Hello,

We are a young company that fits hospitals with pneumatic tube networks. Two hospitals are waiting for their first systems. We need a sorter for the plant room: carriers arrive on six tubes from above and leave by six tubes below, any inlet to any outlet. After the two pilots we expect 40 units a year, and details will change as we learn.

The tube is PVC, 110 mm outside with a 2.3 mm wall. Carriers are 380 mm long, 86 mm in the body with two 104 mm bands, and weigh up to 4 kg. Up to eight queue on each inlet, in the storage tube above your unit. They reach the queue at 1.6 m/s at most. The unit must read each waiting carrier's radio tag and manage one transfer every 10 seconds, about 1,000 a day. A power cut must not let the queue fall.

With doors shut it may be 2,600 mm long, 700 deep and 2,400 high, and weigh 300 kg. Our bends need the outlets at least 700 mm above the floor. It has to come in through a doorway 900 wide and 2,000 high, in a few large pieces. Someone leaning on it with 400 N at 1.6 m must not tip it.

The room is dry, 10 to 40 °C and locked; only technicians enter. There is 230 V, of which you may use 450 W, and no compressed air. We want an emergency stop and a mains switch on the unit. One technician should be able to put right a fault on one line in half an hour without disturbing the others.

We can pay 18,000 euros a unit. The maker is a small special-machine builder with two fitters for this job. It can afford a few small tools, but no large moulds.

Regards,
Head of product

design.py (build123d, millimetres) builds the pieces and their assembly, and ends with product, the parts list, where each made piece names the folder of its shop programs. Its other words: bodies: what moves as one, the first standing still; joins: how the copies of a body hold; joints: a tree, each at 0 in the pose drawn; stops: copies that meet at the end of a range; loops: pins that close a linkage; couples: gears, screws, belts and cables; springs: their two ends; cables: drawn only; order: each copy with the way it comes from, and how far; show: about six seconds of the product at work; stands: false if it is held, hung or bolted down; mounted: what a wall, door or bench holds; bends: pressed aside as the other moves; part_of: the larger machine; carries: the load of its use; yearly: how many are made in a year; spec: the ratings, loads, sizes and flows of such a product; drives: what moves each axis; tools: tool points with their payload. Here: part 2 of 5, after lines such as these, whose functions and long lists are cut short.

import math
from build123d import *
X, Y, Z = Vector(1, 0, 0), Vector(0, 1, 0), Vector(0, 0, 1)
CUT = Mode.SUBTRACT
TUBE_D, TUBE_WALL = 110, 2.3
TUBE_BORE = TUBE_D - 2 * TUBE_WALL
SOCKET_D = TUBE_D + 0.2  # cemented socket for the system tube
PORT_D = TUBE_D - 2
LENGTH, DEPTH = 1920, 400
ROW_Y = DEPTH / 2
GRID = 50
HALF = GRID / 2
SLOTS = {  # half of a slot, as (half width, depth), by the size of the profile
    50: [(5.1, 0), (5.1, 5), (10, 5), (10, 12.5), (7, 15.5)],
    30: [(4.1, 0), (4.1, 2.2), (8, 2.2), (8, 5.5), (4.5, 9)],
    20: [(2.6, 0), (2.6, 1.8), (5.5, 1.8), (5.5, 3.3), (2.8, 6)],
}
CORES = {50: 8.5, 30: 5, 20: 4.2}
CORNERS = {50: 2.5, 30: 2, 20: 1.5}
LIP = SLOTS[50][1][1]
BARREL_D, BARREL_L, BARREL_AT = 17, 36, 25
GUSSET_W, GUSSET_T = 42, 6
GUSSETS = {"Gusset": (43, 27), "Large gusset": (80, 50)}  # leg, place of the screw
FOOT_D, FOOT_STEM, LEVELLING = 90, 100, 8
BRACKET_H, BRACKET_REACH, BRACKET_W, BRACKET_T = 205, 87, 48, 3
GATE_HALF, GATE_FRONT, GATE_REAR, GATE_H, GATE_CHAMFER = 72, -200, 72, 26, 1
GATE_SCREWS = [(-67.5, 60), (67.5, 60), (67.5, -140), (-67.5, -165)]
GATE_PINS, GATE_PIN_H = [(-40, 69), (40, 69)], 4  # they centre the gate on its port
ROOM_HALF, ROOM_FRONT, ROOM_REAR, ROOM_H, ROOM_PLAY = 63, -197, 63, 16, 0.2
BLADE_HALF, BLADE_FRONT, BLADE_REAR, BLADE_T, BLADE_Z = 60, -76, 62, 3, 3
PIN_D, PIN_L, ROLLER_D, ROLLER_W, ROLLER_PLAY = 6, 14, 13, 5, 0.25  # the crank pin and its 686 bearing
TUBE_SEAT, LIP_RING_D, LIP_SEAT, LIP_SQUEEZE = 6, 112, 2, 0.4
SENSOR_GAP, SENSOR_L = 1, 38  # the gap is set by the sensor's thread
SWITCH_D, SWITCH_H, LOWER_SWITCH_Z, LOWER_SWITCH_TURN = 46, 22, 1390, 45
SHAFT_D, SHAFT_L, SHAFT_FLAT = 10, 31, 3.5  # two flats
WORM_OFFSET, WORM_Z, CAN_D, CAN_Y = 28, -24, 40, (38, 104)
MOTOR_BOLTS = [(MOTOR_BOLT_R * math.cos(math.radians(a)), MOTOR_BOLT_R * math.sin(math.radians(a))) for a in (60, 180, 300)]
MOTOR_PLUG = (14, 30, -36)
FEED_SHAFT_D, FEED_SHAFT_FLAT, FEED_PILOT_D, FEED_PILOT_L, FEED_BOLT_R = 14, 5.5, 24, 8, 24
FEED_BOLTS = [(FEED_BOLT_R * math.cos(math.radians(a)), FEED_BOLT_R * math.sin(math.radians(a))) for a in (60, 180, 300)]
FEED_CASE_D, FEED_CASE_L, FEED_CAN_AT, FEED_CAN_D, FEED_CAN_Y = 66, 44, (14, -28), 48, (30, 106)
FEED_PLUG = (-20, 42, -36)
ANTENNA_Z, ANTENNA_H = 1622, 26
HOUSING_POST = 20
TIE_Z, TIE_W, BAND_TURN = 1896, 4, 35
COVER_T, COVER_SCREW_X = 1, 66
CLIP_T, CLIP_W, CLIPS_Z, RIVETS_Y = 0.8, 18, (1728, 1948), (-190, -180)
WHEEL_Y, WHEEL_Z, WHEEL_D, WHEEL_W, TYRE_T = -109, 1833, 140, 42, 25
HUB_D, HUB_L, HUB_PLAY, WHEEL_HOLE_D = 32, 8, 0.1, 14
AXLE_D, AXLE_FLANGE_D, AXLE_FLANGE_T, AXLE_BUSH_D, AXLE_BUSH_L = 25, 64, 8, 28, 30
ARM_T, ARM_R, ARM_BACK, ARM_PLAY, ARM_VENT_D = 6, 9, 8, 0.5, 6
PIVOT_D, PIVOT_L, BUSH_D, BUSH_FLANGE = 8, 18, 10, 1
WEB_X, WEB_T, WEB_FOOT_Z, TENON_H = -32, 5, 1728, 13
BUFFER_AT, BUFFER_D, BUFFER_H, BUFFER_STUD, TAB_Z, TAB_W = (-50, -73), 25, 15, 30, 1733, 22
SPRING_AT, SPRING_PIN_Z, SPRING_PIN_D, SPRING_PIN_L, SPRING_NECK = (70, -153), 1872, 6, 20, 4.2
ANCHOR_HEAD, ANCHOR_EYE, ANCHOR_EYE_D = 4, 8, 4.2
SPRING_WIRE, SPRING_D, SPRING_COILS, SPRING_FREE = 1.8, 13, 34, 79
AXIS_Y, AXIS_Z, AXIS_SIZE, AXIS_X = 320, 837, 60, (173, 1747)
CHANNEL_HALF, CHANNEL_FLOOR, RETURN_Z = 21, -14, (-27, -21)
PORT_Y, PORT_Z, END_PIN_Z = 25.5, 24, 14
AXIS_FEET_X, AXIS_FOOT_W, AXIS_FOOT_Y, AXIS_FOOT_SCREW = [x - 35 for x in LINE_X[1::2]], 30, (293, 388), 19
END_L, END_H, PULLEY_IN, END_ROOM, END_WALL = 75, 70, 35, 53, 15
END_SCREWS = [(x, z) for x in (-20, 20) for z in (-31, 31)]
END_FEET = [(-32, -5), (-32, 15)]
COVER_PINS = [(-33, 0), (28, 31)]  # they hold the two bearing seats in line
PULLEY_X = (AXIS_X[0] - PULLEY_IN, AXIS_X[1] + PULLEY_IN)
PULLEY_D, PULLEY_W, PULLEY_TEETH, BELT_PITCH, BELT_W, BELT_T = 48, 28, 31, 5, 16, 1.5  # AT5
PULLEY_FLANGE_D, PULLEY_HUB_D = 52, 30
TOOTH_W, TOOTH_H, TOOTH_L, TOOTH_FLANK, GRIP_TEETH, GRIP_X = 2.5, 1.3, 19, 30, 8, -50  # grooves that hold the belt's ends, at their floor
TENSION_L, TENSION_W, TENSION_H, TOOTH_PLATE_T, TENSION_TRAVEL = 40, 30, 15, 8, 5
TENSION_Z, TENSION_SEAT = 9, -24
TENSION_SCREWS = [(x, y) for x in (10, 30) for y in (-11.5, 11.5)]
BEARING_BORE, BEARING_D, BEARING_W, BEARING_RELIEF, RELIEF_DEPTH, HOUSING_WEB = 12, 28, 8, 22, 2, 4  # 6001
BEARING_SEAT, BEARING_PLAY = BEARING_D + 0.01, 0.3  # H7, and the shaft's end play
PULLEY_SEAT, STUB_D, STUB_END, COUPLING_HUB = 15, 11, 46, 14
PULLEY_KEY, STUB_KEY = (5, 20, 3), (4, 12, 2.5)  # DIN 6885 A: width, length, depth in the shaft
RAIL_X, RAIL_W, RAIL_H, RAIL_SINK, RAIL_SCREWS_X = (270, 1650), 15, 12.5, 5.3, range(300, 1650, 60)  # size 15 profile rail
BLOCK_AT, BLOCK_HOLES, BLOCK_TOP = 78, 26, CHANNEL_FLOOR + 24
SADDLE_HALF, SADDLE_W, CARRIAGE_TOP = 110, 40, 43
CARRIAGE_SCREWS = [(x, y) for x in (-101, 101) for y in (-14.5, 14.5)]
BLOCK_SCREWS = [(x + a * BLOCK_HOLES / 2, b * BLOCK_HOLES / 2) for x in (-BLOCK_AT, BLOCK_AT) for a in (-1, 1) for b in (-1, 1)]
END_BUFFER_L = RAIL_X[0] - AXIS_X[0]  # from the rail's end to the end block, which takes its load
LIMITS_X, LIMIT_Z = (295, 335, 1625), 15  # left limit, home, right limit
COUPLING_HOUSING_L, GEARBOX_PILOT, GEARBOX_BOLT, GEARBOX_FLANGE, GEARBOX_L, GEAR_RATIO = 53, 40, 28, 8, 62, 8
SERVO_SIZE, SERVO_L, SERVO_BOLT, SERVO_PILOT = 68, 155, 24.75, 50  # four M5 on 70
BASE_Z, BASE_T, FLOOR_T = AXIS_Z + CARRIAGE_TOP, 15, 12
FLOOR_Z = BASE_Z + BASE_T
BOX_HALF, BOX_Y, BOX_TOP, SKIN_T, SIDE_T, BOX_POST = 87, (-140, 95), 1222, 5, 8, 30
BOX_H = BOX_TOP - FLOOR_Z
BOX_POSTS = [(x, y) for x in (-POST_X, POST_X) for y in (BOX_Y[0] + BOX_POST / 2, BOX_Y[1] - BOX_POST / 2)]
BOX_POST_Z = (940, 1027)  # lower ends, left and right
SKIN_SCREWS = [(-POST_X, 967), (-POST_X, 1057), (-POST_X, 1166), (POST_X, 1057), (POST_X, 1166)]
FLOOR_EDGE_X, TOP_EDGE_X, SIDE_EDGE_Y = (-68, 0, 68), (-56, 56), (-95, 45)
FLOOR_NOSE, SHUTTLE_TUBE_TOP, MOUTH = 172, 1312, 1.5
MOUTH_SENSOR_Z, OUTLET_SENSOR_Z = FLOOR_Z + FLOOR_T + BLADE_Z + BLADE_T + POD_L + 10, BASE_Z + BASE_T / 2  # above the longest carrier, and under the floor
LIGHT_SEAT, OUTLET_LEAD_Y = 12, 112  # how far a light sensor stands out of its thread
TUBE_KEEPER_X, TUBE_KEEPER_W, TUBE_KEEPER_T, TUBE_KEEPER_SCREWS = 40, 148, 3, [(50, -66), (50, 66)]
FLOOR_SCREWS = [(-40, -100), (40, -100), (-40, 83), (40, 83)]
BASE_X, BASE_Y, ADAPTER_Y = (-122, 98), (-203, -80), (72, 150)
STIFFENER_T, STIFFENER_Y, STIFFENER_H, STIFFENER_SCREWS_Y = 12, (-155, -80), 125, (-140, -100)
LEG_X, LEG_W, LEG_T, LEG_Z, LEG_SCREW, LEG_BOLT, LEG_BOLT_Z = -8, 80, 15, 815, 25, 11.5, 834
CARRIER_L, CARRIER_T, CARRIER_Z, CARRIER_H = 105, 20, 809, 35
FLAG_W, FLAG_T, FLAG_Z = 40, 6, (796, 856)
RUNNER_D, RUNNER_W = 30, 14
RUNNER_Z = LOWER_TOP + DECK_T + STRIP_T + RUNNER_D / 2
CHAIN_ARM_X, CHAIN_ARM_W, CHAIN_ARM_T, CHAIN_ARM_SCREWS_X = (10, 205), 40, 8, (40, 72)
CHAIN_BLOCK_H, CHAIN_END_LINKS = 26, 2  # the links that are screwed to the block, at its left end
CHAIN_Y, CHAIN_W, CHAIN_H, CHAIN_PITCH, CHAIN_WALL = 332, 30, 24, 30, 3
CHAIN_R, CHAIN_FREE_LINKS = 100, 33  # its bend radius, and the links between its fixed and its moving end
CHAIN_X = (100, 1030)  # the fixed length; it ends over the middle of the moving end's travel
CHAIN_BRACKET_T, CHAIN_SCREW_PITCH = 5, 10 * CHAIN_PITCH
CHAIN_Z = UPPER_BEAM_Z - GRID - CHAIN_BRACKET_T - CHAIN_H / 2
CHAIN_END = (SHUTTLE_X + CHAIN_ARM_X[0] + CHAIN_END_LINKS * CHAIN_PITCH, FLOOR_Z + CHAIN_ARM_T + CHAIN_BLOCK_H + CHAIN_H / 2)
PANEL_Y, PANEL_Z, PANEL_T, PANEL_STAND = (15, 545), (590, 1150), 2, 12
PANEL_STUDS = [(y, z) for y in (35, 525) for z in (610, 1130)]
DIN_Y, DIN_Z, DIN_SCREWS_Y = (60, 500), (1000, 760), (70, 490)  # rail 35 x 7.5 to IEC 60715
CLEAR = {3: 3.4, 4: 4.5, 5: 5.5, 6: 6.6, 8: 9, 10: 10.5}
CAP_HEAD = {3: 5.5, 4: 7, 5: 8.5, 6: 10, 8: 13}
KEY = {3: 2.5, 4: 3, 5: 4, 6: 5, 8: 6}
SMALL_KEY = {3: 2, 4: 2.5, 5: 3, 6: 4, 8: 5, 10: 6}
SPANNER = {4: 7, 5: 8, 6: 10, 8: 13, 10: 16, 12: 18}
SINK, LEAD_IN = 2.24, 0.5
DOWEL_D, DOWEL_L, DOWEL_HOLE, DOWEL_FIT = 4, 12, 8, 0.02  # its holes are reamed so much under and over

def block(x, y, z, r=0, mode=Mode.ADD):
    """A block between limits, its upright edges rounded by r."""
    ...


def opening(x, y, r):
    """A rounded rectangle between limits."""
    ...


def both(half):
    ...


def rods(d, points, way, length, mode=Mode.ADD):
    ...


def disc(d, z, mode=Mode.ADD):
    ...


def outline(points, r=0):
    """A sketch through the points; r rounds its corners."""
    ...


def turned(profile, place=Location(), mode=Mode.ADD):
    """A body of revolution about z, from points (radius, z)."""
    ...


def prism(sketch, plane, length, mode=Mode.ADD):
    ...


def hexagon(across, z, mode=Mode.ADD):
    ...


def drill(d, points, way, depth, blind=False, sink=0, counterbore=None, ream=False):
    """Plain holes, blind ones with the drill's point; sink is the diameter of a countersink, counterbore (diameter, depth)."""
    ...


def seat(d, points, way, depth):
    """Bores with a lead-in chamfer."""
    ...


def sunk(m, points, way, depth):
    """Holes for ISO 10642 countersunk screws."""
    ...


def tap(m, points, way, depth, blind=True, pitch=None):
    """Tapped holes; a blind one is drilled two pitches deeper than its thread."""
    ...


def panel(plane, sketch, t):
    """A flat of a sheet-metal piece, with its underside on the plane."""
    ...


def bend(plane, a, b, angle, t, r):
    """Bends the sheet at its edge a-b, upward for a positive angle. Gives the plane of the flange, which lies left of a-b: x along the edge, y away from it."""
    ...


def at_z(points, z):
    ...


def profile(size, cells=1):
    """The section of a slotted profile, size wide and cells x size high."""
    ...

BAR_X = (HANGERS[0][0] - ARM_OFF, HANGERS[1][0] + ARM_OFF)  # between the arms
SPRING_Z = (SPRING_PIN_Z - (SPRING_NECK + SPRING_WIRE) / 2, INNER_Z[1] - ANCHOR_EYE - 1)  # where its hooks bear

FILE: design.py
def make_rocker_spring():
    """Its 96 N bear the rocker's weight and hold it midway, with the tyre 3 inside the path of a carrier's body."""
    length = SPRING_Z[1] - SPRING_Z[0]
    with BuildPart() as spring:
        disc(SPRING_D, (0, length))
        disc(SPRING_D - 2 * SPRING_WIRE, (0, length), CUT)
        rods(SPRING_PIN_D + 2, [(0, -SPRING_D, SPRING_PIN_Z - SPRING_Z[0])], Y, 2 * SPRING_D, CUT)  # its lower hook goes round the pin
    return spring.part


DRIVE_FROM, HUB_END = AXLE_BUSH_L - WHEEL_W / 2, WHEEL_W / 2 + HUB_L  # the part of the wheel's bore that the shaft drives
AXLE_RECESS = FEED_PILOT_L - WEB_T + 0.5


def axle_profile():
    """Outside and inside, from the free end; z = 0 lies on the bracket."""
    r, flange, bore, end = AXLE_D / 2 - 0.01, AXLE_FLANGE_D / 2, FEED_SHAFT_D / 2 + 0.5, DRIVE_FROM - 1 - WEB_X
    outside = [(r - 1, end), (r, end - 1), (r, AXLE_FLANGE_T), (flange - 0.5, AXLE_FLANGE_T), (flange, AXLE_FLANGE_T - 0.5), (flange, 0)]
    pilot = FEED_PILOT_D / 2 + 0.01
    return outside, [(bore, end), (bore, AXLE_RECESS), (pilot, AXLE_RECESS), (pilot, LEAD_IN), (pilot + LEAD_IN, 0)]


def make_wheel_axle():
    """A hollow stub that bears the wheel, so that the motor's shaft inside it carries torque alone."""
    outside, inside = axle_profile()
    with BuildPart() as axle:
        turned(outside + inside[::-1])
        sunk(5, at_z(FEED_BOLTS, AXLE_FLANGE_T), -Z, AXLE_FLANGE_T)
    return axle.part


def wheel_profile():
    """The outside, from the end of the hub."""
    rim, side = WHEEL_D / 2 - TYRE_T, WHEEL_W / 2
    return [(HUB_D / 2 - 0.5, HUB_END), (HUB_D / 2, HUB_END - 0.5), (HUB_D / 2, side), (rim - 1, side), (rim, side - 1), (rim, 1 - side), (rim - 1, -side)]


def drive_bore():
    with BuildSketch() as bore:
        Circle((FEED_SHAFT_D + HUB_PLAY) / 2)
        Rectangle(2 * FEED_SHAFT_D, 2 * FEED_SHAFT_FLAT + HUB_PLAY, mode=Mode.INTERSECT)
    return bore.sketch


def make_wheel():
    """It runs on its bush, and both flats of the shaft drive it. The screws of axle and motor go in through its three holes."""
    side = WHEEL_W / 2
    with BuildPart() as wheel:
        turned([(0, HUB_END), *wheel_profile(), (0, -side)])
        seat(AXLE_BUSH_D, [(0, 0, -side)], Z, AXLE_BUSH_L)
        prism(drive_bore(), Plane.XY.offset(DRIVE_FROM), HUB_END - DRIVE_FROM, CUT)
        drill(WHEEL_HOLE_D, at_z(FEED_BOLTS, side), -Z, WHEEL_W)
    return wheel.part


def make_tyre():
    """Soft, 40 Shore A: a full queue squeezes it by 8, which swallows most of a band's step. The tread has shallow steps across it."""
    outer, step = WHEEL_D / 2, 1.5
    polar = lambda r, a: (r * math.cos(math.radians(a)), r * math.sin(math.radians(a)))
    with BuildPart() as tyre:
        with BuildSketch(Plane.XY.offset(-WHEEL_W / 2)):
            Circle(outer)
            with BuildSketch(mode=Mode.PRIVATE) as flat:
                add(outline([(0, 0), polar(2 * outer, -12), polar(2 * outer, 18)]))
                Circle(outer - step, mode=CUT)
            with PolarLocations(0, 4):
                add(flat.sketch_local, mode=CUT)
            Circle(outer - TYRE_T, mode=CUT)
        extrude(amount=WHEEL_W)
    return tyre.part


# ======================================================================= Belt axis

END_HALF = AXIS_SIZE / 2
INSIDE = END_HALF - END_WALL  # half of the pulley's room
END_BUFFERS_X = (RAIL_X[0] - END_BUFFER_L / 2, RAIL_X[1] + END_BUFFER_L / 2)


def axis_section():
    """An open channel for rail and carriage, with the belt's return way under its floor."""
    with BuildSketch() as section:
        RectangleRounded(AXIS_SIZE, AXIS_SIZE, 1.5)
        with Locations((0, CHANNEL_FLOOR)):
            Rectangle(2 * CHANNEL_HALF, AXIS_SIZE, align=(Align.CENTER, Align.MIN), mode=CUT)
        with Locations((0, sum(RETURN_Z) / 2)):
            Rectangle(2 * INSIDE, RETURN_Z[1] - RETURN_Z[0], mode=CUT)
        with GridLocations(2 * PORT_Y, 2 * PORT_Z, 2, 2):
            Circle(CORES[20] / 2, mode=CUT)
        with Locations((PORT_Y, 0)):
            Rectangle(4, 16, mode=CUT)
        with Locations((-END_HALF, 15), (-END_HALF, -8)):  # slots for sensors
            Rectangle(10, 6, mode=CUT)
    return section.sketch


def make_axis_profile():
    length = AXIS_X[1] - AXIS_X[0]
    with BuildPart() as axis:
        prism(axis_section(), Plane.YZ, length)
        for end, way in ((0, X), (length, -X)):
            tap(5, [(end, y, z) for y in both(PORT_Y) for z in both(PORT_Z)], way, 17)
            drill(DOWEL_D + DOWEL_FIT, [(end, PORT_Y, z) for z in both(END_PIN_Z)], way, DOWEL_HOLE, blind=True, ream=True)
        tap(4, [(x - AXIS_X[0], y, -END_HALF) for x in AXIS_FEET_X for y in both(AXIS_FOOT_SCREW)], Z, 10)
        tap(4, [(x - AXIS_X[0], 0, CHANNEL_FLOOR) for x in (*RAIL_SCREWS_X, *END_BUFFERS_X)], -Z, CHANNEL_FLOOR - RETURN_Z[1], blind=False)
        tap(8, [(x - AXIS_X[0], END_HALF, LIMIT_Z) for x in LIMITS_X], -Y, END_HALF - CHANNEL_HALF, blind=False, pitch=1)
    return axis.part


def pulley_room():
    """Open toward the profile."""
    with BuildSketch() as room:
        with Locations((PULLEY_IN / 2, 0)):
            SlotCenterToCenter(PULLEY_IN, END_ROOM)
    return room.sketch


def tie_holes(z):
    """For two of the four long screws that tie an end to the profile."""
    for x, way in ((PULLEY_IN - END_L, X), (PULLEY_IN, -X)):
        drill(CLEAR[5], [(x, y, z) for y in both(PORT_Z)], way, END_L / 2 + 1, blind=True)


def make_end_block():
    """About the pulley's shaft, which lies along z, toward the front; the profile is at +x."""
    with BuildPart() as end:
        block((PULLEY_IN - END_L, PULLEY_IN), both(END_H / 2), (-END_HALF, INSIDE))
        prism(pulley_room(), Plane.XY.offset(-INSIDE), 2 * INSIDE, CUT)
        seat(BEARING_SEAT, [(0, 0, -INSIDE)], -Z, BEARING_W)
        disc(BEARING_RELIEF, (-INSIDE - BEARING_W - RELIEF_DEPTH, -INSIDE), CUT)
        drill(CLEAR[4], at_z(END_SCREWS, INSIDE), -Z, END_HALF + INSIDE)
        drill(DOWEL_D - DOWEL_FIT, at_z(COVER_PINS, INSIDE), -Z, DOWEL_HOLE, blind=True, ream=True)
        drill(DOWEL_D - DOWEL_FIT, [(PULLEY_IN, y, -PORT_Y) for y in both(END_PIN_Z)], -X, DOWEL_HOLE, blind=True, ream=True)
        tie_holes(-PORT_Y)
        for y, way in ((-END_H / 2, Y), (END_H / 2, -Y)):
            tap(6, [(x, y, -z) for x, z in END_FEET], way, 15)
    return end.part


COVER_SEAT = BEARING_W + BEARING_PLAY


def end_cover(length):
    """Its face z = 0 closes the end block and carries the front bearing."""
    block((PULLEY_IN - END_L, PULLEY_IN), both(END_H / 2), (0, length))
    seat(BEARING_SEAT, [(0, 0, 0)], Z, COVER_SEAT)
    disc(BEARING_RELIEF, (0, length), CUT)
    drill(DOWEL_D + DOWEL_FIT, at_z(COVER_PINS, 0), Z, DOWEL_HOLE, blind=True, ream=True)
    tie_holes(PORT_Y - INSIDE)


def make_idler_cover():
    with BuildPart() as cover:
        end_cover(END_WALL)
        tap(4, at_z(END_SCREWS, 0), Z, END_WALL, blind=False)
        drill(3.3, [(x, y, 0) for x in both(18.5) for y in both(18.5)], Z, END_WALL)
    return cover.part


GEARBOX_BOLTS = [(x, y) for x in both(GEARBOX_BOLT) for y in both(GEARBOX_BOLT)]


def make_coupling_housing():
    with BuildPart() as housing:
        end_cover(COUPLING_HOUSING_L)
        seat(GEARBOX_PILOT, [(0, 0, COUPLING_HOUSING_L)], -Z, COUPLING_HOUSING_L - BEARING_W - HOUSING_WEB)
        tap(4, at_z(END_SCREWS, 0), Z, 12)
        tap(5, at_z(GEARBOX_BOLTS, COUPLING_HOUSING_L), -Z, 11)
        drill(8, [(10, END_H / 2, z) for z in (24, 40)], -Y, END_H / 2 - 12)  # for the coupling's clamp screws
    return housing.part


def shaft_profile(driven):
    """The journals are m5 for the 6001 bearings; the drive shaft runs on into the coupling."""
    middle, journal, shoulder, end = PULLEY_SEAT / 2 - 0.01, BEARING_BORE / 2 + 0.005, INSIDE, INSIDE + BEARING_W
    rear = [(journal - 0.5, -end), (journal, 0.5 - end), (journal, -shoulder), (middle - 0.3, -shoulder), (middle, 0.3 - shoulder)]
    front = [(r, -z) for r, z in reversed(rear)]
    stub = [(STUB_D / 2, STUB_END - 0.5), (STUB_D / 2 - 0.5, STUB_END)]
    return rear + front + stub * driven


def shaft_keys(driven):
    """Each key with the diameter that it lies in, and its place on the floor of its keyway."""
    keys = [(PULLEY_KEY, PULLEY_SEAT, 0)] + [(STUB_KEY, STUB_D, STUB_END - COUPLING_HUB / 2)] * driven
    return [(key, d, Plane((0, d / 2 - key[2], z), x_dir=Z, z_dir=Y)) for key, d, z in keys]


def key_outline(wide, long):
    with BuildSketch() as shape:
        SlotOverall(long, wide)
    return shape.sketch


def pulley_shaft(driven):
    shape = shaft_profile(driven)
    with BuildPart() as shaft:
        turned([(0, shape[0][1]), *shape, (0, shape[-1][1])])
        for (wide, long, deep), _, floor in shaft_keys(driven):
            prism(key_outline(wide, long), floor, deep, CUT)
    return shaft.part


def make_drive_shaft():
    return pulley_shaft(True)


def make_idler_shaft():
    return pulley_shaft(False)


SADDLE_T, CLAMP_T = PULLEY_D / 2 - BLOCK_TOP, CARRIAGE_TOP - PULLEY_D / 2


TENSION_ROOM = (-TENSION_TRAVEL - 4, TENSION_L + TENSION_TRAVEL + 4)
BEYOND = SADDLE_HALF + 8


def tooth_places(first):
    return [(first + k * BELT_PITCH, 0) for k in range(GRIP_TEETH)]


def tooth_grooves(first, top):
    """For the belt's AT5 teeth, which are 2.5 wide at the tip and 3.6 at the root; the grooves open to 4."""
    with BuildSketch(Plane.XY.offset(top - TOOTH_H)) as floors:
        with Locations(*tooth_places(first)):
            SlotOverall(TOOTH_L, TOOTH_W, 90)
    extrude(floors.sketch, TOOTH_H, taper=-TOOTH_FLANK, mode=CUT)


def tooth_reliefs():
    """Where the belt's teeth pass over the saddle."""
    return [opening(x, both(BELT_W / 2 + 3), 3.5) for x in ((-BEYOND, GRIP_X - BELT_PITCH + TOOTH_W / 2), (TENSION_L, BEYOND))]


def tension_room():
    return opening(TENSION_ROOM, both(TENSION_W / 2 + 0.2), 3.5)


def make_saddle():
    """Its grooves hold the belt's left end; the tooth plate with the right end slides in its pocket."""
    top = Plane.XY.offset(SADDLE_T)
    with BuildPart() as saddle:
        block(both(SADDLE_HALF), both(SADDLE_W / 2), (0, SADDLE_T))
        prism(tension_room(), top, -TOOTH_PLATE_T, CUT)
        for relief in tooth_reliefs():
            prism(relief, top, -TOOTH_H, CUT)
        tooth_grooves(GRIP_X, SADDLE_T)
        drill(CLEAR[4], at_z(BLOCK_SCREWS, SADDLE_T), -Z, SADDLE_T, counterbore=(8, 4.5))
        tap(5, at_z(CARRIAGE_SCREWS, SADDLE_T), -Z, SADDLE_T, blind=False)
    return saddle.part


def belt_groove(x=both(BEYOND)):
    return opening(x, both(BELT_W / 2 + 0.5), 6)


def screw_ways():
    """Cut from above, with their depths: for the tension screw's head and its key, and for its shank."""
    depth = CLAMP_T - TENSION_Z
    return [(opening((-BEYOND, TENSION_SEAT), both(8), 3.5), depth + 4.5), (opening((TENSION_SEAT - 4, TENSION_ROOM[0] + 4), both(CLEAR[5] / 2), 2.5), depth + 3)]


def make_belt_clamp():
    """It keeps the belt's left end down in the saddle's grooves, and bears the tension screw."""
    with BuildPart() as clamp:
        block(both(SADDLE_HALF), both(SADDLE_W / 2), (0, CLAMP_T))
        extrude(belt_groove(), BELT_T, mode=CUT)
        extrude(tension_room(), CLAMP_T, mode=CUT)
        for way, depth in screw_ways():
            prism(way, Plane.XY.offset(CLAMP_T), -depth, CUT)
        drill(CLEAR[5], at_z(CARRIAGE_SCREWS, 0), Z, CLAMP_T)
    return clamp.part


def make_tooth_plate():
    with BuildPart() as plate:
        block((0, TENSION_L), both(TENSION_W / 2), (-TOOTH_PLATE_T, 0))
        tooth_grooves(BELT_PITCH / 2, 0)
        tap(3, at_z(TENSION_SCREWS, 0), -Z, TOOTH_PLATE_T, blind=False)
    return plate.part


def make_tension_block():
    """With the tooth plate it grips the belt's right end; drawing it in by 3.5 gives the belt 300 N."""
    with BuildPart() as tensioner:
        block((0, TENSION_L), both(TENSION_W / 2), (0, TENSION_H))
        extrude(belt_groove((-8, TENSION_L + 8)), BELT_T, mode=CUT)
        drill(CLEAR[3], at_z(TENSION_SCREWS, 0), Z, TENSION_H)
        tap(5, [(0, 0, TENSION_Z)], X, 18)
    return tensioner.part


# ======================================================================= Shuttle

SHUTTLE_GATE_SCREWS, SHUTTLE_GATE_PINS = ([(-y, x) for x, y in points] for points in (GATE_SCREWS, GATE_PINS))
ADAPTER_SCREWS = [(x, AXIS_Y - ROW_Y + y) for x, y in CARRIAGE_SCREWS]
STIFFENER_X = -BOX_HALF - SIDE_T - STIFFENER_T / 2
LEG_SCREWS = [(LEG_X + x, BASE_Y[0] + LEG_T / 2) for x in both(LEG_SCREW)]
CHAIN_ARM_Y = CHAIN_Y - ROW_Y
CHAIN_ARM_SCREWS = [(x, CHAIN_ARM_Y) for x in CHAIN_ARM_SCREWS_X]
CHAIN_FOOT_X = [CHAIN_ARM_X[0] + (k + 0.5) * CHAIN_PITCH for k in range(CHAIN_END_LINKS)]


def box_edge_holes(along):
    """For the screws of the front, rear and side plates."""
    tap(4, [(x, BOX_Y[0], FLOOR_T / 2) for x in along], Y, 13)
    tap(4, [(x, BOX_Y[1], FLOOR_T / 2) for x in along], -Y, 13)
    tap(4, [(-BOX_HALF, y, FLOOR_T / 2) for y in SIDE_EDGE_Y], X, 14)


def make_shuttle_floor():
    shape = [(-BOX_HALF, BOX_Y[0]), (BOX_HALF, BOX_Y[0]), (BOX_HALF, -GATE_HALF), (FLOOR_NOSE, -GATE_HALF), (FLOOR_NOSE, GATE_HALF),
             (BOX_HALF, GATE_HALF), (BOX_HALF, BOX_Y[1]), (-BOX_HALF, BOX_Y[1])]
    with BuildPart() as floor:
        with BuildSketch() as flat:
            add(outline(shape))
            fillet([v for v in flat.vertices() if abs(v.X - BOX_HALF) < 1 and abs(abs(v.Y) - GATE_HALF) < 1], 6)
        extrude(amount=FLOOR_T)
        seat(PORT_D, [(0, 0, FLOOR_T)], -Z, FLOOR_T)
        tap(4, at_z(SHUTTLE_GATE_SCREWS, FLOOR_T), -Z, FLOOR_T, blind=False)
        drill(DOWEL_D - DOWEL_FIT, at_z(SHUTTLE_GATE_PINS, FLOOR_T), -Z, FLOOR_T, ream=True)
        sunk(6, at_z(FLOOR_SCREWS, FLOOR_T), -Z, FLOOR_T)
        box_edge_holes(FLOOR_EDGE_X)
    return floor.part


def make_shuttle_top():
    """Open toward +x, so that the gate slides out with its tube while the shuttle stays in place."""
    with BuildPart() as top:
        block(both(BOX_HALF), BOX_Y, (0, FLOOR_T))
        disc(SOCKET_D, (0, FLOOR_T), CUT)
        block((0, BOX_HALF), both(SOCKET_D / 2), (0, FLOOR_T), mode=CUT)
        sunk(6, at_z(BOX_POSTS, FLOOR_T), -Z, FLOOR_T)
        tap(4, at_z(TUBE_KEEPER_SCREWS, FLOOR_T), -Z, FLOOR_T, blind=False)
        box_edge_holes(TOP_EDGE_X)
    return top.part


MOUTH_SENSOR_X = TUBE_D / 2 + SENSOR_GAP + LIGHT_SEAT


def make_tube_keeper():
    """It shuts the slot of the shuttle's top round the tube, and its upright carries the mouth sensor."""
    t, r, half = TUBE_KEEPER_T, TUBE_KEEPER_T, TUBE_KEEPER_W / 2
    edge, eye = MOUTH_SENSOR_X - r, MOUTH_SENSOR_Z - BOX_TOP
    right = [(half, 0), (half, 12), (12, 24), (12, eye + 10 - t - r)]
    with BuildSketch() as foot:
        add(outline([(TUBE_KEEPER_X, -half), (edge, -half), (edge, half), (TUBE_KEEPER_X, half)]))
        Circle(SOCKET_D / 2, mode=CUT)
        with Locations(*TUBE_KEEPER_SCREWS):
            Circle(CLEAR[4] / 2, mode=CUT)
    with BuildPart() as keeper:
        panel(Plane.XY, foot.sketch, t)
        upright = outline([(half + x, y) for x, y in right] + [(half - x, y) for x, y in reversed(right)])
        panel(bend(Plane.XY, (edge, half), (edge, -half), 90, t, r), upright, t)
        tap(8, [(MOUTH_SENSOR_X, 0, eye)], X, t, blind=False, pitch=1)
    return keeper.part


SKIN_EDGE_SCREWS = [(x, FLOOR_T / 2) for x in FLOOR_EDGE_X] + [(x, BOX_H - FLOOR_T / 2) for x in TOP_EDGE_X]

def shuttle_skin(hand):
    """Seen from outside; z = SKIN_T is the outer face."""
    with BuildPart() as skin:
        block(both(BOX_HALF), (0, BOX_H), (0, SKIN_T))
        sunk(6, [(hand * x, z - FLOOR_Z, SKIN_T) for x, z in SKIN_SCREWS], -Z, SKIN_T)
        sunk(4, at_z(SKIN_EDGE_SCREWS, SKIN_T), -Z, SKIN_T)
    return skin.part


def make_front_plate():
    return shuttle_skin(1)


def make_rear_plate():
    return shuttle_skin(-1)


SIDE_SCREWS = [(-y, z) for y in SIDE_EDGE_Y for z in (FLOOR_T / 2, BOX_H - FLOOR_T / 2)]


def make_side_plate():
    with BuildPart() as side:
        block((-BOX_Y[1] - SKIN_T, SKIN_T - BOX_Y[0]), (0, BOX_H), (0, SIDE_T))
        sunk(4, at_z(SIDE_SCREWS, SIDE_T), -Z, SIDE_T)
    return side.part


def box_post(side):
    """Along x, from its upper end."""
    with BuildPart() as post:
        prism(profile(BOX_POST), Plane.YZ, BOX_TOP - FLOOR_T - BOX_POST_Z[side])
        tap(6, [(0, 0, 0)], X, 16)
    return post.part


def make_long_box_post():
    return box_post(0)


def make_short_box_post():
    return box_post(1)


def make_base_plate():
    with BuildPart() as base:
        block(BASE_X, BASE_Y, (0, BASE_T), 2)
        tap(6, at_z(FLOOR_SCREWS[:2], BASE_T), -Z, BASE_T, blind=False)
        drill(CLEAR[5], at_z(LEG_SCREWS, BASE_T), -Z, BASE_T, counterbore=(9, 5.5))
        drill(CLEAR[6], [(STIFFENER_X, y, BASE_T) for y in STIFFENER_SCREWS_Y], -Z, BASE_T)
    return base.part


def make_adapter_plate():
    with BuildPart() as adapter:
        block(both(SADDLE_HALF), ADAPTER_Y, (0, BASE_T), 2)
        tap(6, at_z(FLOOR_SCREWS[2:] + CHAIN_ARM_SCREWS, BASE_T), -Z, BASE_T, blind=False)
        drill(CLEAR[5], at_z(ADAPTER_SCREWS, BASE_T), -Z, BASE_T)
        drill(16, [(0, OUTLET_LEAD_Y, BASE_T)], -Z, BASE_T)  # the outlet sensor's lead comes up here
        drill(7, [(0, ADAPTER_Y[0], OUTLET_SENSOR_Z - BASE_Z)], Y, OUTLET_LEAD_Y - ADAPTER_Y[0] - 2)
        tap(8, [(0, ADAPTER_Y[0], OUTLET_SENSOR_Z - BASE_Z)], Y, 21, pitch=1)
    return adapter.part


def make_stiffener():
    with BuildPart() as stiffener:
        block(both(STIFFENER_T / 2), STIFFENER_Y, (0, STIFFENER_H))
        tap(6, [(0, y, 0) for y in STIFFENER_SCREWS_Y], Z, 17)
    return stiffener.part


def make_roller_leg():
    """Its holes are wide, so that the runner can be set to the strip by 1.5 each way."""
    with BuildPart() as leg:
        block(both(LEG_W / 2), (0, LEG_T), (0, BASE_Z - LEG_Z))
        tap(5, [(x, LEG_T / 2, BASE_Z - LEG_Z) for x in both(LEG_SCREW)], -Z, 13)
        drill(CLEAR[8], [(x, 0, LEG_BOLT_Z - LEG_Z) for x in both(LEG_BOLT)], Y, LEG_T)
    return leg.part


def make_roller_carrier():
    with BuildPart() as carrier:
        block(both(CARRIER_L / 2), (0, CARRIER_T), (0, CARRIER_H))
        tap(6, [(x, 0, LEG_BOLT_Z - CARRIER_Z) for x in both(LEG_BOLT)], Y, CARRIER_T, blind=False)
        tap(8, [(0, 0, RUNNER_Z - CARRIER_Z)], Y, CARRIER_T, blind=False)
        for x, way in zip(both(CARRIER_L / 2), (X, -X)):
            tap(6, [(x, CARRIER_T / 2, LEG_BOLT_Z - CARRIER_Z)], way, 12)
    return carrier.part


def make_keeper():
    """Reaches down in front of the runner strip."""
    with BuildPart() as keeper:
        block(both(FLAG_W / 2), (-FLAG_T, 0), (0, FLAG_Z[1] - FLAG_Z[0]))
        drill(CLEAR[6], [(x, -FLAG_T, LEG_BOLT_Z - FLAG_Z[0]) for x in both(LEG_BOLT)], Y, FLAG_T)
    return keeper.part


def make_chain_arm():
    with BuildPart() as arm:
        block(CHAIN_ARM_X, both(CHAIN_ARM_W / 2), (0, CHAIN_ARM_T))
        drill(CLEAR[6], [(x, 0, CHAIN_ARM_T) for x in CHAIN_ARM_SCREWS_X], -Z, CHAIN_ARM_T)
        x, y = max(ADAPTER_SCREWS)
        drill(10, [(x, y - CHAIN_ARM_Y, CHAIN_ARM_T)], -Z, CHAIN_ARM_T)  # clears a screw's head
        tap(6, [(x, 0, CHAIN_ARM_T) for x in CHAIN_FOOT_X], -Z, CHAIN_ARM_T, blind=False)
    return arm.part


def make_chain_block():
    """It takes the chain's moving end, and bears the lower run, which stands out from it on the links' stops."""
    with BuildPart() as spacer:
        block(CHAIN_ARM_X, both(CHAIN_ARM_W / 2), (0, CHAIN_BLOCK_H))
        drill(CLEAR[6], [(x, 0, CHAIN_BLOCK_H) for x in CHAIN_FOOT_X], -Z, CHAIN_BLOCK_H)
        drill(12, [(x, 0, CHAIN_BLOCK_H) for x in CHAIN_ARM_SCREWS_X], -Z, CHAIN_BLOCK_H)  # they clear the heads of the arm's screws
    return spacer.part


CHAIN_SCREWS_X = range(CHAIN_X[0] + CHAIN_PITCH // 2, CHAIN_X[1], CHAIN_SCREW_PITCH)


def make_chain_bracket():
    """Lies under the rear beam and carries the fixed length of the energy chain."""
    (left, right), front, rear = CHAIN_X, CHAIN_Y - CHAIN_W / 2, DEPTH - 5
    with BuildPart() as bracket:
        with BuildSketch():
            add(outline([(left, front), (right, front), (right, rear), (left, rear)], 3))
            with Locations(*[(x, DEPTH - HALF) for x in CHAIN_SCREWS_X]):
                Circle(CLEAR[8] / 2, mode=CUT)
        extrude(amount=CHAIN_BRACKET_T)
        tap(5, [(x, CHAIN_Y, CHAIN_BRACKET_T) for x in CHAIN_SCREWS_X], -Z, CHAIN_BRACKET_T, blind=False)
    return bracket.part


def make_mounting_panel():
    """Seen from the door: x runs toward the front, y up."""
    with BuildPart() as plate:
        with BuildSketch():
            with Locations((-sum(PANEL_Y) / 2, sum(PANEL_Z) / 2 - PANEL_Z[0])):
                RectangleRounded(PANEL_Y[1] - PANEL_Y[0], PANEL_Z[1] - PANEL_Z[0], 5)
            with Locations(*[(-y, z - PANEL_Z[0]) for y, z in PANEL_STUDS]):
                Circle(CLEAR[8] / 2, mode=CUT)
            with Locations(*[(-y, z - PANEL_Z[0]) for y in DIN_SCREWS_Y for z in DIN_Z]):
                Circle(CLEAR[4] / 2, mode=CUT)
        extrude(amount=PANEL_T)
    return plate.part


# ======================================================================= Bought: fasteners


def make_screw(kind, m, length):
    """The origin is the face that bears on the work; the shank points to -z."""
    r, tip = m / 2, min(0.12 * m, 0.6)
    shank = [(0, -length), (r - tip, -length), (r, tip - length)]
    with BuildPart() as screw:
        if kind == "Cap screw":
            head = CAP_HEAD[m] / 2
            turned(shank + [(r, 0), (head, 0), (head, 0.9 * m), (head - 0.1 * m, m), (0, m)])
            hexagon(KEY[m], (0.45 * m, m), CUT)
        elif kind == "Button screw":
            head, high = {4: 3.8, 5: 4.75}.get(m, 0.875 * m), 0.55 * m
            turned(shank + [(r, 0), (head, 0), (head, 0.15 * high), (0.9 * head, 0.4 * high), (0.42 * head, high), (0, high)])
            hexagon(SMALL_KEY[m], (0.4 * high, high), CUT)
        elif kind == "Countersunk screw":
            turned(shank + [(r, r - SINK * r), (SINK * r, 0), (0, 0)])
            hexagon(SMALL_KEY[m], (-0.44 * m, 0), CUT)
        elif kind == "Hexagon bolt":
            turned(shank + [(r, 0), (0, 0)])
            hexagon(SPANNER[m], (0, {5: 3.5, 6: 4, 8: 5.3}[m]))
        else:
            turned(shank + [(r, 0), (0, 0)])
            hexagon(r, (-0.39 * length, 0), CUT)
    return screw.part


def make_nut(m, high):
    with BuildPart() as nut:
        hexagon(SPANNER[m], (0, high))
        disc(m, (0, high), CUT)
    return nut.part


def make_ring(outer, bore, high):
    """A washer or spacer."""
    with BuildPart() as ring:
        disc(outer, (0, high))
        disc(bore, (0, high), CUT)
    return ring.part


def make_dowel(d, length):
    r, tip = d / 2, d / 10
    with BuildPart() as dowel:
        turned([(0, 0), (r - tip, 0), (r, tip), (r, length - tip), (r - tip, length), (0, length)])
    return dowel.part


def make_key(wide, long, _):
    with BuildPart() as key:
        extrude(key_outline(wide, long), wide)
    return key.part


def make_spring_pin():
    """Its grooves stand proud of the hole; the spring's hook lies in its neck."""
    r, neck = SPRING_PIN_D / 2 + 0.02, SPRING_AT[0] - BAR_X[1]
    with BuildPart() as pin:
        turned([(0, 0), (r - 0.5, 0), (r, 0.5), (r, neck - 2), (SPRING_NECK / 2, neck - 2), (SPRING_NECK / 2, neck + 2), (r, neck + 2),
                (r, SPRING_PIN_L), (0, SPRING_PIN_L)])
    return pin.part


def make_spring_anchor():
    """Its thread points to +z; the spring hooks into its eye."""
    with BuildPart() as anchor:
        disc(5, (0, 10))
        hexagon(10, (-ANCHOR_HEAD, 0))
        block(both(4), both(1.25), (-ANCHOR_EYE - 4.5, -ANCHOR_HEAD))
        rods(ANCHOR_EYE_D, [(0, -2, -ANCHOR_EYE)], Y, 4, CUT)
    return anchor.part


def make_rivet():
    grip = COVER_T + CLIP_T
    with BuildPart() as rivet:
        turned([(0, 1.8), (1.6, 1.3), (2.6, 0), (1.5, 0), (1.5, -grip), (2.6, -grip), (1.6, -grip - 1.3), (0, -grip - 1.8)])
    return rivet.part


HAMMER_NUTS = {8: (GRID, 19.4, 9.8, 6), 6: (BOX_POST, 14, 7.9, 4)}  # profile, length, width, height


def make_hammer_nut(m):
    """It drops into the slot and turns a quarter; locked, it lies along x."""
    _, long, wide, high = HAMMER_NUTS[m]
    with BuildPart() as nut:
        disc(long, (-high, 0))
        block(both(long), both(wide / 2), (-high, 0), mode=Mode.INTERSECT)
        disc(m, (-high, 0), CUT)
    return nut.part


def make_slot_nut():
    """It slides along y; its spring ball bears on the slot's floor and keeps it in place."""
    _, wide, neck, high = HAMMER_NUTS[8]
    long, ball, floor = 22, 4, LIP - SLOTS[GRID][-1][1]
    with BuildPart() as nut:
        block(both(wide / 2), both(long / 2), (-high, 0))
        block(both(neck / 2), both(long / 2), (0, 3))
        rods(ball, [(0, 8, -high)], -Z, -high - floor)
        fillet(nut.edges().sort_by(Axis.Z)[0], ball / 2 - 0.5)
        disc(8, (-high, 3), CUT)
    return nut.part


def make_barrel_nut():
    r = BARREL_D / 2 - 0.02
    with BuildPart() as barrel:
        turned([(0, -BARREL_L), (r - 1, -BARREL_L), (r, 1 - BARREL_L), (r, -1), (r - 1, 0), (0, 0)])
        hexagon(6, (-5, 0), CUT)
        rods(10, [(-BARREL_D, 0, -HALF)], X, 2 * BARREL_D, CUT)
    return barrel.part


def make_gusset(name):
    leg, hole = GUSSETS[name]
    t = GUSSET_T
    with BuildPart() as gusset:
        prism(outline([(0, 0), (leg, 0), (leg, t), (t, leg), (0, leg)]), Plane.XZ.offset(-GUSSET_W / 2), GUSSET_W)
        block((t, leg), both(GUSSET_W / 2 - 4), (t, leg), mode=CUT)
        rods(CLEAR[8], [(hole, 0, 0)], Z, t, CUT)
        rods(CLEAR[8], [(0, 0, hole)], X, t, CUT)
    return gusset.part


def make_foot():
    r = FOOT_D / 2
    with BuildPart() as foot:
        with BuildSketch(Plane.XZ):
            with BuildLine():
                Polyline((12, 18), (0, 18), (0, 0), (r - 2, 0), (r, 2), (r, 7))
                ThreePointArc((r, 7), (r - 14, 15), (12, 18))
            make_face()
        revolve(axis=Axis.Z)
        disc(12, (6, 18), CUT)
    return foot.part


def make_foot_stem():
    with BuildPart() as stem:
        turned([(0, 6), (6, 6), (6, FOOT_STEM - 1), (5, FOOT_STEM), (0, FOOT_STEM)])
    return stem.part


def make_floor_anchor():
    with BuildPart() as anchor:
        disc(10, (-BRACKET_T, 0))
        disc(20, (0, 2))
        hexagon(SPANNER[10], (2, 8.4))
    return anchor.part


def make_end_cap():
    with BuildPart() as cap:
        block(both(HALF), both(HALF), (0, 3), CORNERS[GRID])
        disc(CORES[GRID] + 0.08, (-10, 0))
    return cap.part


def make_earth_lug():
    """The ring lies on z = 0; the crimped barrel points to -y."""
    with BuildPart() as lug:
        disc(14, (0, 0.8))
        block(both(3), (-16, 0), (0, 0.8))
        rods(7, [(0, -14, 3.5)], -Y, 14)
        disc(8.4, (0, 0.8), CUT)
    return lug.part


# ======================================================================= Bought: drives and sensors


def make_gearmotor():
    """The mounting face is z = 0, the output points to +z and the can to +y."""
    worm = Plane((WORM_OFFSET, 0, WORM_Z), z_dir=Y).location
    r, (neck, tail) = CAN_D / 2, CAN_Y
    with BuildPart() as motor:
        disc(56, (-34, -4))
        disc(18, (-4, 0))
        rods(11, at_z(MOTOR_BOLTS, -4), Z, 4)
        turned([(0, -26), (9, -26), (13, -22), (13, neck - 22), (r - 2, neck - 22), (r - 2, neck - 14), (r - 4, neck - 14), (r - 4, neck - 10),
                (r - 1, neck - 10), (r - 1, neck - 3), (r + 1, neck - 3), (r + 1, neck), (r, neck), (r, tail - 2), (r - 2, tail), (12, tail),
                (12, tail + 6), (7, tail + 10), (5, tail + 14), (0, tail + 15)], worm)
        block((MOTOR_PLUG[0] - 7, MOTOR_PLUG[0] + 7), (MOTOR_PLUG[1] - 12, MOTOR_PLUG[1] + 3), (MOTOR_PLUG[2] - 5, WORM_Z))
        disc(SHAFT_D + 0.06, (-26, 0), CUT)
        disc(24, (-22, -16), CUT)
        rods(5, at_z(MOTOR_BOLTS, 0), -Z, 13, CUT)
    return motor.part


def make_gearmotor_shaft():
    r = SHAFT_D / 2 - 0.01
    with BuildPart() as shaft:
        turned([(0, -25.9), (r, -25.9), (r, -21.95), (11.9, -21.95), (11.9, -16.05), (r, -16.05), (r, SHAFT_L - 0.5), (r - 0.5, SHAFT_L), (0, SHAFT_L)])
        for side in ((-SHAFT_D, -SHAFT_FLAT), (SHAFT_FLAT, SHAFT_D)):
            block(both(SHAFT_D), side, (2, SHAFT_L), mode=CUT)
    return shaft.part


def make_feed_motor():
    """The mounting face is z = 0, the output points to +z and the can to +y."""
    (x, z), r, (neck, tail), back = FEED_CAN_AT, FEED_CAN_D / 2, FEED_CAN_Y, -FEED_CASE_L - 4
    with BuildPart() as motor:
        disc(FEED_CASE_D, (-FEED_CASE_L, -4))
        disc(FEED_PILOT_D + 8, (-4, 0))
        disc(FEED_PILOT_D - 0.02, (0, FEED_PILOT_L))
        rods(11, at_z(FEED_BOLTS, -4), Z, 4)
        rods(10, [(0, -FEED_CASE_D / 2 - 1, -FEED_CASE_L)], Z, 14)  # a boss of the lid, and its screw
        rods(7, [(0, -FEED_CASE_D / 2 - 1, 14 - FEED_CASE_L)], Z, 3)
        for y in ((-14, 8), (17, neck)):  # the worm's housing
            block((x - 17, x + 17), y, (back, z + 4))
        block((x - 17, x + 14), (8, 17), (back, z + 2))
        turned([(0, neck), (r, neck), (r, neck + 7), (r - 0.5, neck + 7), (r - 0.5, tail), (14, tail), (14, tail + 7), (8, tail + 11), (6, tail + 16), (0, tail + 18)],
               Plane((x, 0, z), z_dir=Y).location)
        block((x - 20, x + 18), (tail - 2, tail), (z - r + 2, -1))  # the can's end plate
        block((FEED_PLUG[0] - 7, FEED_PLUG[0] + 7), (FEED_PLUG[1] - 24, FEED_PLUG[1]), (FEED_PLUG[2] - 7, FEED_PLUG[2] + 7))
        disc(FEED_SHAFT_D + 0.06, (-30, FEED_PILOT_L), CUT)
        disc(30, (-22, -14), CUT)
        rods(5, at_z(FEED_BOLTS, 0), -Z, 13, CUT)
    return motor.part


FEED_FACE = WEB_X - WEB_T


def make_feed_shaft():
    r, end = FEED_SHAFT_D / 2 - 0.01, HUB_END - FEED_FACE
    with BuildPart() as shaft:
        turned([(0, -29.9), (r, -29.9), (r, -21.95), (14.9, -21.95), (14.9, -14.05), (r, -14.05), (r, end - 0.5), (r - 0.5, end), (0, end)])
        for side in ((-FEED_SHAFT_D, -FEED_SHAFT_FLAT), (FEED_SHAFT_FLAT, FEED_SHAFT_D)):
            block(both(FEED_SHAFT_D), side, (DRIVE_FROM - FEED_FACE, end), mode=CUT)
        disc(5, (end - 13, end), CUT)
    return shaft.part


LIMIT_SEAT = END_HALF - SADDLE_W / 2 - SENSOR_GAP


def make_sensor(nut):
    """M8 x 1, with its sensing face on z = 0 and its lock nut at z = nut."""
    with BuildPart() as sensor:
        turned([(0, 0), (3.5, 0), (4, 0.5), (4, SENSOR_L - 8), (3, SENSOR_L - 8), (3, SENSOR_L), (0, SENSOR_L)])
        hexagon(13, (nut, nut + 4))
    return sensor.part


def make_tube_switch():
    """It looks along +y."""
    top = TUBE_D / 2 + SWITCH_H
    with BuildPart() as switch:
        turned([(0, 45), (SWITCH_D / 2, 45), (SWITCH_D / 2, top - 10), (SWITCH_D / 2 - 2, top - 10), (SWITCH_D / 2 - 2, top - 3), (SWITCH_D / 2 - 5, top),
                (13, top), (13, top - 1), (0, top - 1)], Plane.XZ.location)
        disc(TUBE_D, both(SWITCH_D), CUT)
    return switch.part


def make_antenna():
    with BuildPart() as antenna:
        disc(TUBE_D + 8, (0, ANTENNA_H))
        block(both(18), (TUBE_D / 2 - 5, TUBE_D / 2 + 18), (0, ANTENNA_H), 3)
        disc(TUBE_D, (0, ANTENNA_H), CUT)
    return antenna.part


def make_band_clamp():
    with BuildPart() as clamp:
        disc(TUBE_D + 2, (0, 12))
        rods(11, [(-TUBE_D / 2 - 5, -14, 6)], Y, 24)
        disc(TUBE_D, (0, 12), CUT)
    return clamp.part


def make_cable_tie():
    with BuildPart() as tie:
        block(both(HOUSING_POST / 2 + 1), both(HOUSING_POST / 2 + 1), (0, TIE_W), 2)
        block((-HOUSING_POST / 2 - 4, -HOUSING_POST / 2), (0, 5), (-0.5, TIE_W + 0.5))
        block(both(HOUSING_POST / 2), both(HOUSING_POST / 2), (0, TIE_W), CORNERS[HOUSING_POST], CUT)
    return tie.part


def make_lip_ring():
    """The blade's top is z = 0."""
    high, inner, outer = ROOM_H + LIP_SEAT - BLADE_Z - BLADE_T, TUBE_BORE / 2, LIP_RING_D / 2
    with BuildPart() as ring:
        turned([(inner, high), (inner, 5), (outer - 1, 5), (outer - 1, 3.5), (inner + 0.2, 0.3 - LIP_SQUEEZE), (inner + 1, -LIP_SQUEEZE), (outer, 3.5), (outer, high)])
    return ring.part


def make_bush():
    bore, r = PIVOT_D / 2 + 0.04, BUSH_D / 2 + 0.03
    with BuildPart() as bush:
        turned([(bore, 0), (r - 0.3, 0), (r, 0.8), (r, ARM_T), (7.5, ARM_T), (7.5, ARM_T + BUSH_FLANGE), (bore, ARM_T + BUSH_FLANGE)])
    return bush.part


def make_crank_roller():
    return make_ring(ROLLER_D, PIN_D, ROLLER_W)


def make_buffer():
    with BuildPart() as buffer:
        turned([(0, 0), (BUFFER_D / 2, 0), (BUFFER_D / 2, BUFFER_H), (3, BUFFER_H), (3, BUFFER_H + BUFFER_STUD), (0, BUFFER_H + BUFFER_STUD)])
    return buffer.part


def make_runner_stud():
    with BuildPart() as stud:
        turned([(0, -16), (3.4, -16), (4, -15.4), (4, 0), (8, 0), (8, 2), (5, 2), (5, 2 + RUNNER_W), (8, 2 + RUNNER_W), (8, 4 + RUNNER_W), (0, 4 + RUNNER_W)])
        hexagon(4, (RUNNER_W, 4 + RUNNER_W), CUT)
    return stud.part


def make_runner():
    r = RUNNER_D / 2
    with BuildPart() as runner:
        turned([(5.03, 2.05), (r - 1, 2.05), (r, 3), (r, 1 + RUNNER_W), (r - 1, 1.95 + RUNNER_W), (5.03, 1.95 + RUNNER_W)])
    return runner.part


def rail_section(play=0):
    w, h = RAIL_W / 2 + play, RAIL_H + play
    right = [(w, 0), (w, 5.5), (w - 1.5, 7), (w - 1.5, 8.5), (w, 10), (w, h)]
    return outline(right + [(-x, y) for x, y in reversed(right)])


def make_guide_rail():
    with BuildPart() as rail:
        prism(rail_section(), Plane.YZ, RAIL_X[1] - RAIL_X[0])
        holes = [(x - RAIL_X[0], 0, RAIL_H) for x in RAIL_SCREWS_X]
        rods(CLEAR[4], holes, -Z, RAIL_H, CUT)
        rods(7.5, holes, -Z, RAIL_SINK, CUT)
    return rail.part


def make_guide_block():
    top = BLOCK_TOP - CHANNEL_FLOOR
    with BuildPart() as slider:
        block(both(20), both(17), (4.5, top))
        block(both(28.5), both(16.5), (4.5, top - 1))
        prism(rail_section(0.04), Plane.YZ.offset(-30), 60, CUT)
        rods(4, [(x, y, top) for x in both(BLOCK_HOLES / 2) for y in both(BLOCK_HOLES / 2)], -Z, 8, CUT)
    return slider.part


def make_end_buffer():
    with BuildPart() as buffer:
        block(both(END_BUFFER_L / 2), both(CHANNEL_HALF - 0.1), (0, 34))
        disc(CLEAR[4], (0, 34), CUT)
        disc(8, (24, 34), CUT)
    return buffer.part


def hub_keyway(key, d, z):
    wide, _, deep = key
    block(both(wide / 2), (0, d / 2 - deep + wide + 0.3), z, mode=CUT)


PULLEY_KEY_TOP = PULLEY_SEAT / 2 - PULLEY_KEY[2] + PULLEY_KEY[0]


def make_pulley():
    """Its set screw bears on the key."""
    r, half = PULLEY_D / 2, BELT_W / 2 + 1
    with BuildPart() as pulley:
        with BuildSketch(Plane.XY.offset(-half)):
            Circle(r)
            with PolarLocations(r, PULLEY_TEETH, 90):
                Rectangle(2.2, 2.7, mode=CUT)
        extrude(amount=2 * half)
        for z in ((-half - 1, -half), (half, half + 1)):
            disc(PULLEY_FLANGE_D, z)
        disc(PULLEY_HUB_D, both(PULLEY_W / 2))
        disc(PULLEY_SEAT, both(PULLEY_W / 2), CUT)
        hub_keyway(PULLEY_KEY, PULLEY_SEAT, both(PULLEY_W / 2))
        rods(5, [(0, 0, 0)], Y, r, CUT)
    return pulley.part


def make_belt():
    span = PULLEY_X[1] - PULLEY_X[0]
    with BuildPart() as belt:
        with BuildSketch(Plane.XZ.offset(-BELT_W / 2)):
            SlotCenterToCenter(span, PULLEY_D + 2 * BELT_T)
            SlotCenterToCenter(span, PULLEY_D, mode=CUT)
        extrude(amount=BELT_W)
    return belt.part


def make_bearing_ring(inner):
    return make_ring(17.1, BEARING_BORE, BEARING_W) if inner else make_ring(BEARING_D, 17.2, BEARING_W)


def make_idler_cap():
    r = BEARING_RELIEF / 2 + 0.04
    with BuildPart() as cap:
        turned([(0, -5), (r - 0.5, -5), (r, -4), (r, 0), (24, 0), (24, 1), (23, 2), (0, 2)])
    return cap.part


def make_coupling():
    with BuildPart() as coupling:
        turned([(STUB_D / 2, 0), (15, 0), (15, 11), (14, 11), (14, 19), (15, 19), (15, 30), (7, 30), (7, 16), (0, 16), (0, COUPLING_HUB), (STUB_D / 2, COUPLING_HUB)])
        hub_keyway(STUB_KEY, STUB_D, (0, COUPLING_HUB))
        hub_keyway(PULLEY_KEY, 14, (16, 30))
    return coupling.part


SERVO_BOLTS = [(x, y) for x in both(SERVO_BOLT) for y in both(SERVO_BOLT)]


def make_gearbox():
    """The output face is z = 0; the motor sits on z = GEARBOX_L."""
    with BuildPart() as gearbox:
        disc(GEARBOX_PILOT - 0.02, (-3, 0))
        block(both(SERVO_SIZE / 2), both(SERVO_SIZE / 2), (0, GEARBOX_FLANGE), 4)
        disc(62, (0, GEARBOX_L - 22))
        block(both(SERVO_SIZE / 2), both(SERVO_SIZE / 2), (GEARBOX_L - 22, GEARBOX_L), 4)
        turned([(0, -3), (7.03, -3), (7.03, 16), (22, 16), (22, 30), (12, 30), (12, GEARBOX_L - 3), (SERVO_PILOT / 2, GEARBOX_L - 3),
                (SERVO_PILOT / 2, GEARBOX_L), (0, GEARBOX_L)], mode=CUT)
        rods(CLEAR[5], at_z(GEARBOX_BOLTS, 0), Z, GEARBOX_FLANGE, CUT)
        rods(5, at_z(SERVO_BOLTS, GEARBOX_L), -Z, 14, CUT)
    return gearbox.part


def make_planet_carrier():
    with BuildPart() as carrier:
        turned([(0, -20), (7, -20), (7, 16.05), (21.9, 16.05), (21.9, 29.95), (4.1, 29.95), (4.1, 20), (0, 20)])
        prism(key_outline(5, 14), Plane((0, 4, -12), x_dir=Z, z_dir=Y), 5)  # the key that it comes with
    return carrier.part


def make_sun_pinion():
    with BuildPart() as sun:
        turned([(0, 20.1), (4.05, 20.1), (4.05, 30.05), (11.95, 30.05), (11.95, GEARBOX_L - 6), (5.5, GEARBOX_L - 6), (5.5, GEARBOX_L - 25), (0, GEARBOX_L - 25)])
    return sun.part


SERVO_PLUGS = [(16, 20, 22), (-11, 14, 26)]  # height, diameter and length of the power and encoder plugs


def make_servo():
    """The flange face is z = 0; the plugs point to -x."""
    half = SERVO_SIZE / 2
    with BuildPart() as servo:
        block(both(half), both(half), (0, SERVO_L - 3), 6)
        disc(SERVO_PILOT - 0.02, (-2.5, 0))
        for y in (-15, -5, 5, 15):
            block((half - 2, half), (y - 1.5, y + 1.5), (10, SERVO_L - 3), mode=CUT)
        for x, y in SERVO_BOLTS:
            block(sorted((math.copysign(SERVO_BOLT - 6, x), math.copysign(half, x))), sorted((math.copysign(SERVO_BOLT - 6, y), math.copysign(half, y))), (8, 48), mode=CUT)
        rods(CLEAR[5], at_z(SERVO_BOLTS, 0), Z, 8, CUT)
        for y, d, long in SERVO_PLUGS:
            rods(d, [(1 - half, y, SERVO_L - 22)], -X, long + 1)
        turned([(0, -2.5), (5.53, -2.5), (5.53, 14), (15, 14), (15, 100), (5.53, 100), (5.53, 125), (0, 125)], mode=CUT)
    return servo.part


def make_servo_lid():
    half = SERVO_SIZE / 2
    with BuildPart() as lid:
        block(both(half), both(half), (SERVO_L - 3, SERVO_L), 6)
        rods(6, [(x, y, SERVO_L) for x, y in ((-29, 20), (-29, -20), (20, 29), (20, -29))], -Z, 2.5, CUT)
        with GridLocations(11, 13, 4, 4):
            with Locations((0, 0, SERVO_L)):
                Cylinder(1, 1, mode=CUT)
    return lid.part


def make_servo_rotor():
    with BuildPart() as rotor:
        turned([(0, -25), (5.5, -25), (5.5, 14.05), (14.6, 14.05), (14.6, 99.95), (5.5, 99.95), (5.5, 124), (0, 124)])
    return rotor.part


# ======================================================================= Bought: chain, ducts and cabinet


def loop_pins():
    """The pins of the moving length, from the fixed end: down a slope, round the bend on the links' stops, and level back onto the block."""
    fixed, end, sag = Vector(CHAIN_X[1], CHAIN_Z), Vector(CHAIN_END), 0
    for _ in range(6):  # the slope's length and angle follow from the number of links
        slope = (CHAIN_FREE_LINKS * CHAIN_PITCH + end.X - fixed.X - CHAIN_R * (math.pi - sag - math.sin(sag))) / (1 + math.cos(sag))
        sag = math.asin((fixed.Y - end.Y - CHAIN_R * (1 + math.cos(sag))) / slope)
    top = fixed + X.rotate(Axis.Z, -math.degrees(sag)) * slope
    foot = Vector(top.X - CHAIN_R * math.sin(sag), end.Y)
    path = Wire([Edge.make_line(fixed, top), Edge.make_three_point_arc(top, foot + (X + Y) * CHAIN_R, foot), Edge.make_line(foot, end)])
    return [path.position_at(k / CHAIN_FREE_LINKS) for k in range(CHAIN_FREE_LINKS)] + [end - X * k * CHAIN_PITCH for k in range(CHAIN_END_LINKS + 1)]


def make_chain(pins, screws):
    """In the plane y = 0; screws: x, height of the bar that it clamps, its size and the way that its head lies."""
    ways = [(b - a).normalized() for a, b in zip(pins, pins[1:])]
    across = [Z.cross((a + b).normalized()) for a, b in zip(ways[:1] + ways, ways + ways[-1:])]
    band = lambda half: outline([tuple(p + n * half)[:2] for p, n in zip(pins, across)] + [tuple(p - n * half)[:2] for p, n in zip(pins, across)][::-1])
    joints = [Location(p, math.degrees(math.atan2(n.Y, n.X)) - 90) for p, n in zip(pins[1:-1], across[1:-1])]
    with BuildSketch() as gaps:
        with Locations(*joints):
            Rectangle(10, 2 * CHAIN_H)
    with BuildSketch() as seams:
        with Locations(*joints):
            Circle(CHAIN_H / 2 - 2)
            Circle(CHAIN_H / 2 - 3, mode=CUT)
            Circle(2.5)
    inner = CHAIN_W / 2 - CHAIN_WALL
    with BuildPart() as chain:
        prism(band(CHAIN_H / 2), Plane.XZ.offset(-CHAIN_W / 2), CHAIN_W)
        prism(band(CHAIN_H / 2 - CHAIN_WALL), Plane.XZ.offset(-inner), 2 * inner, CUT)
        prism(gaps.sketch, Plane.XZ.offset(-inner), 2 * inner, CUT)
        prism(seams.sketch, Plane.XZ.offset(CHAIN_W / 2 - 0.8), 1, CUT)
        for x, z, m, way in screws:
            rods(CLEAR[m], [Vector(x, 0, z) - way * CHAIN_H], way, CHAIN_H, CUT)
            rods(2 * m, [(x, 0, z)], way, CHAIN_H, CUT)
    return chain.part

CHAIN_SEAT = CHAIN_Z + CHAIN_H / 2 - CHAIN_WALL
CHAIN_FOOT = CHAIN_END[1] - CHAIN_H / 2 + CHAIN_WALL


def make_chain_run():
    pins = [Vector(x, CHAIN_Z) for x in range(CHAIN_X[0], CHAIN_X[1] + 1, CHAIN_PITCH)]
    return make_chain(pins, [(x, CHAIN_SEAT, 5, -Z) for x in CHAIN_SCREWS_X])
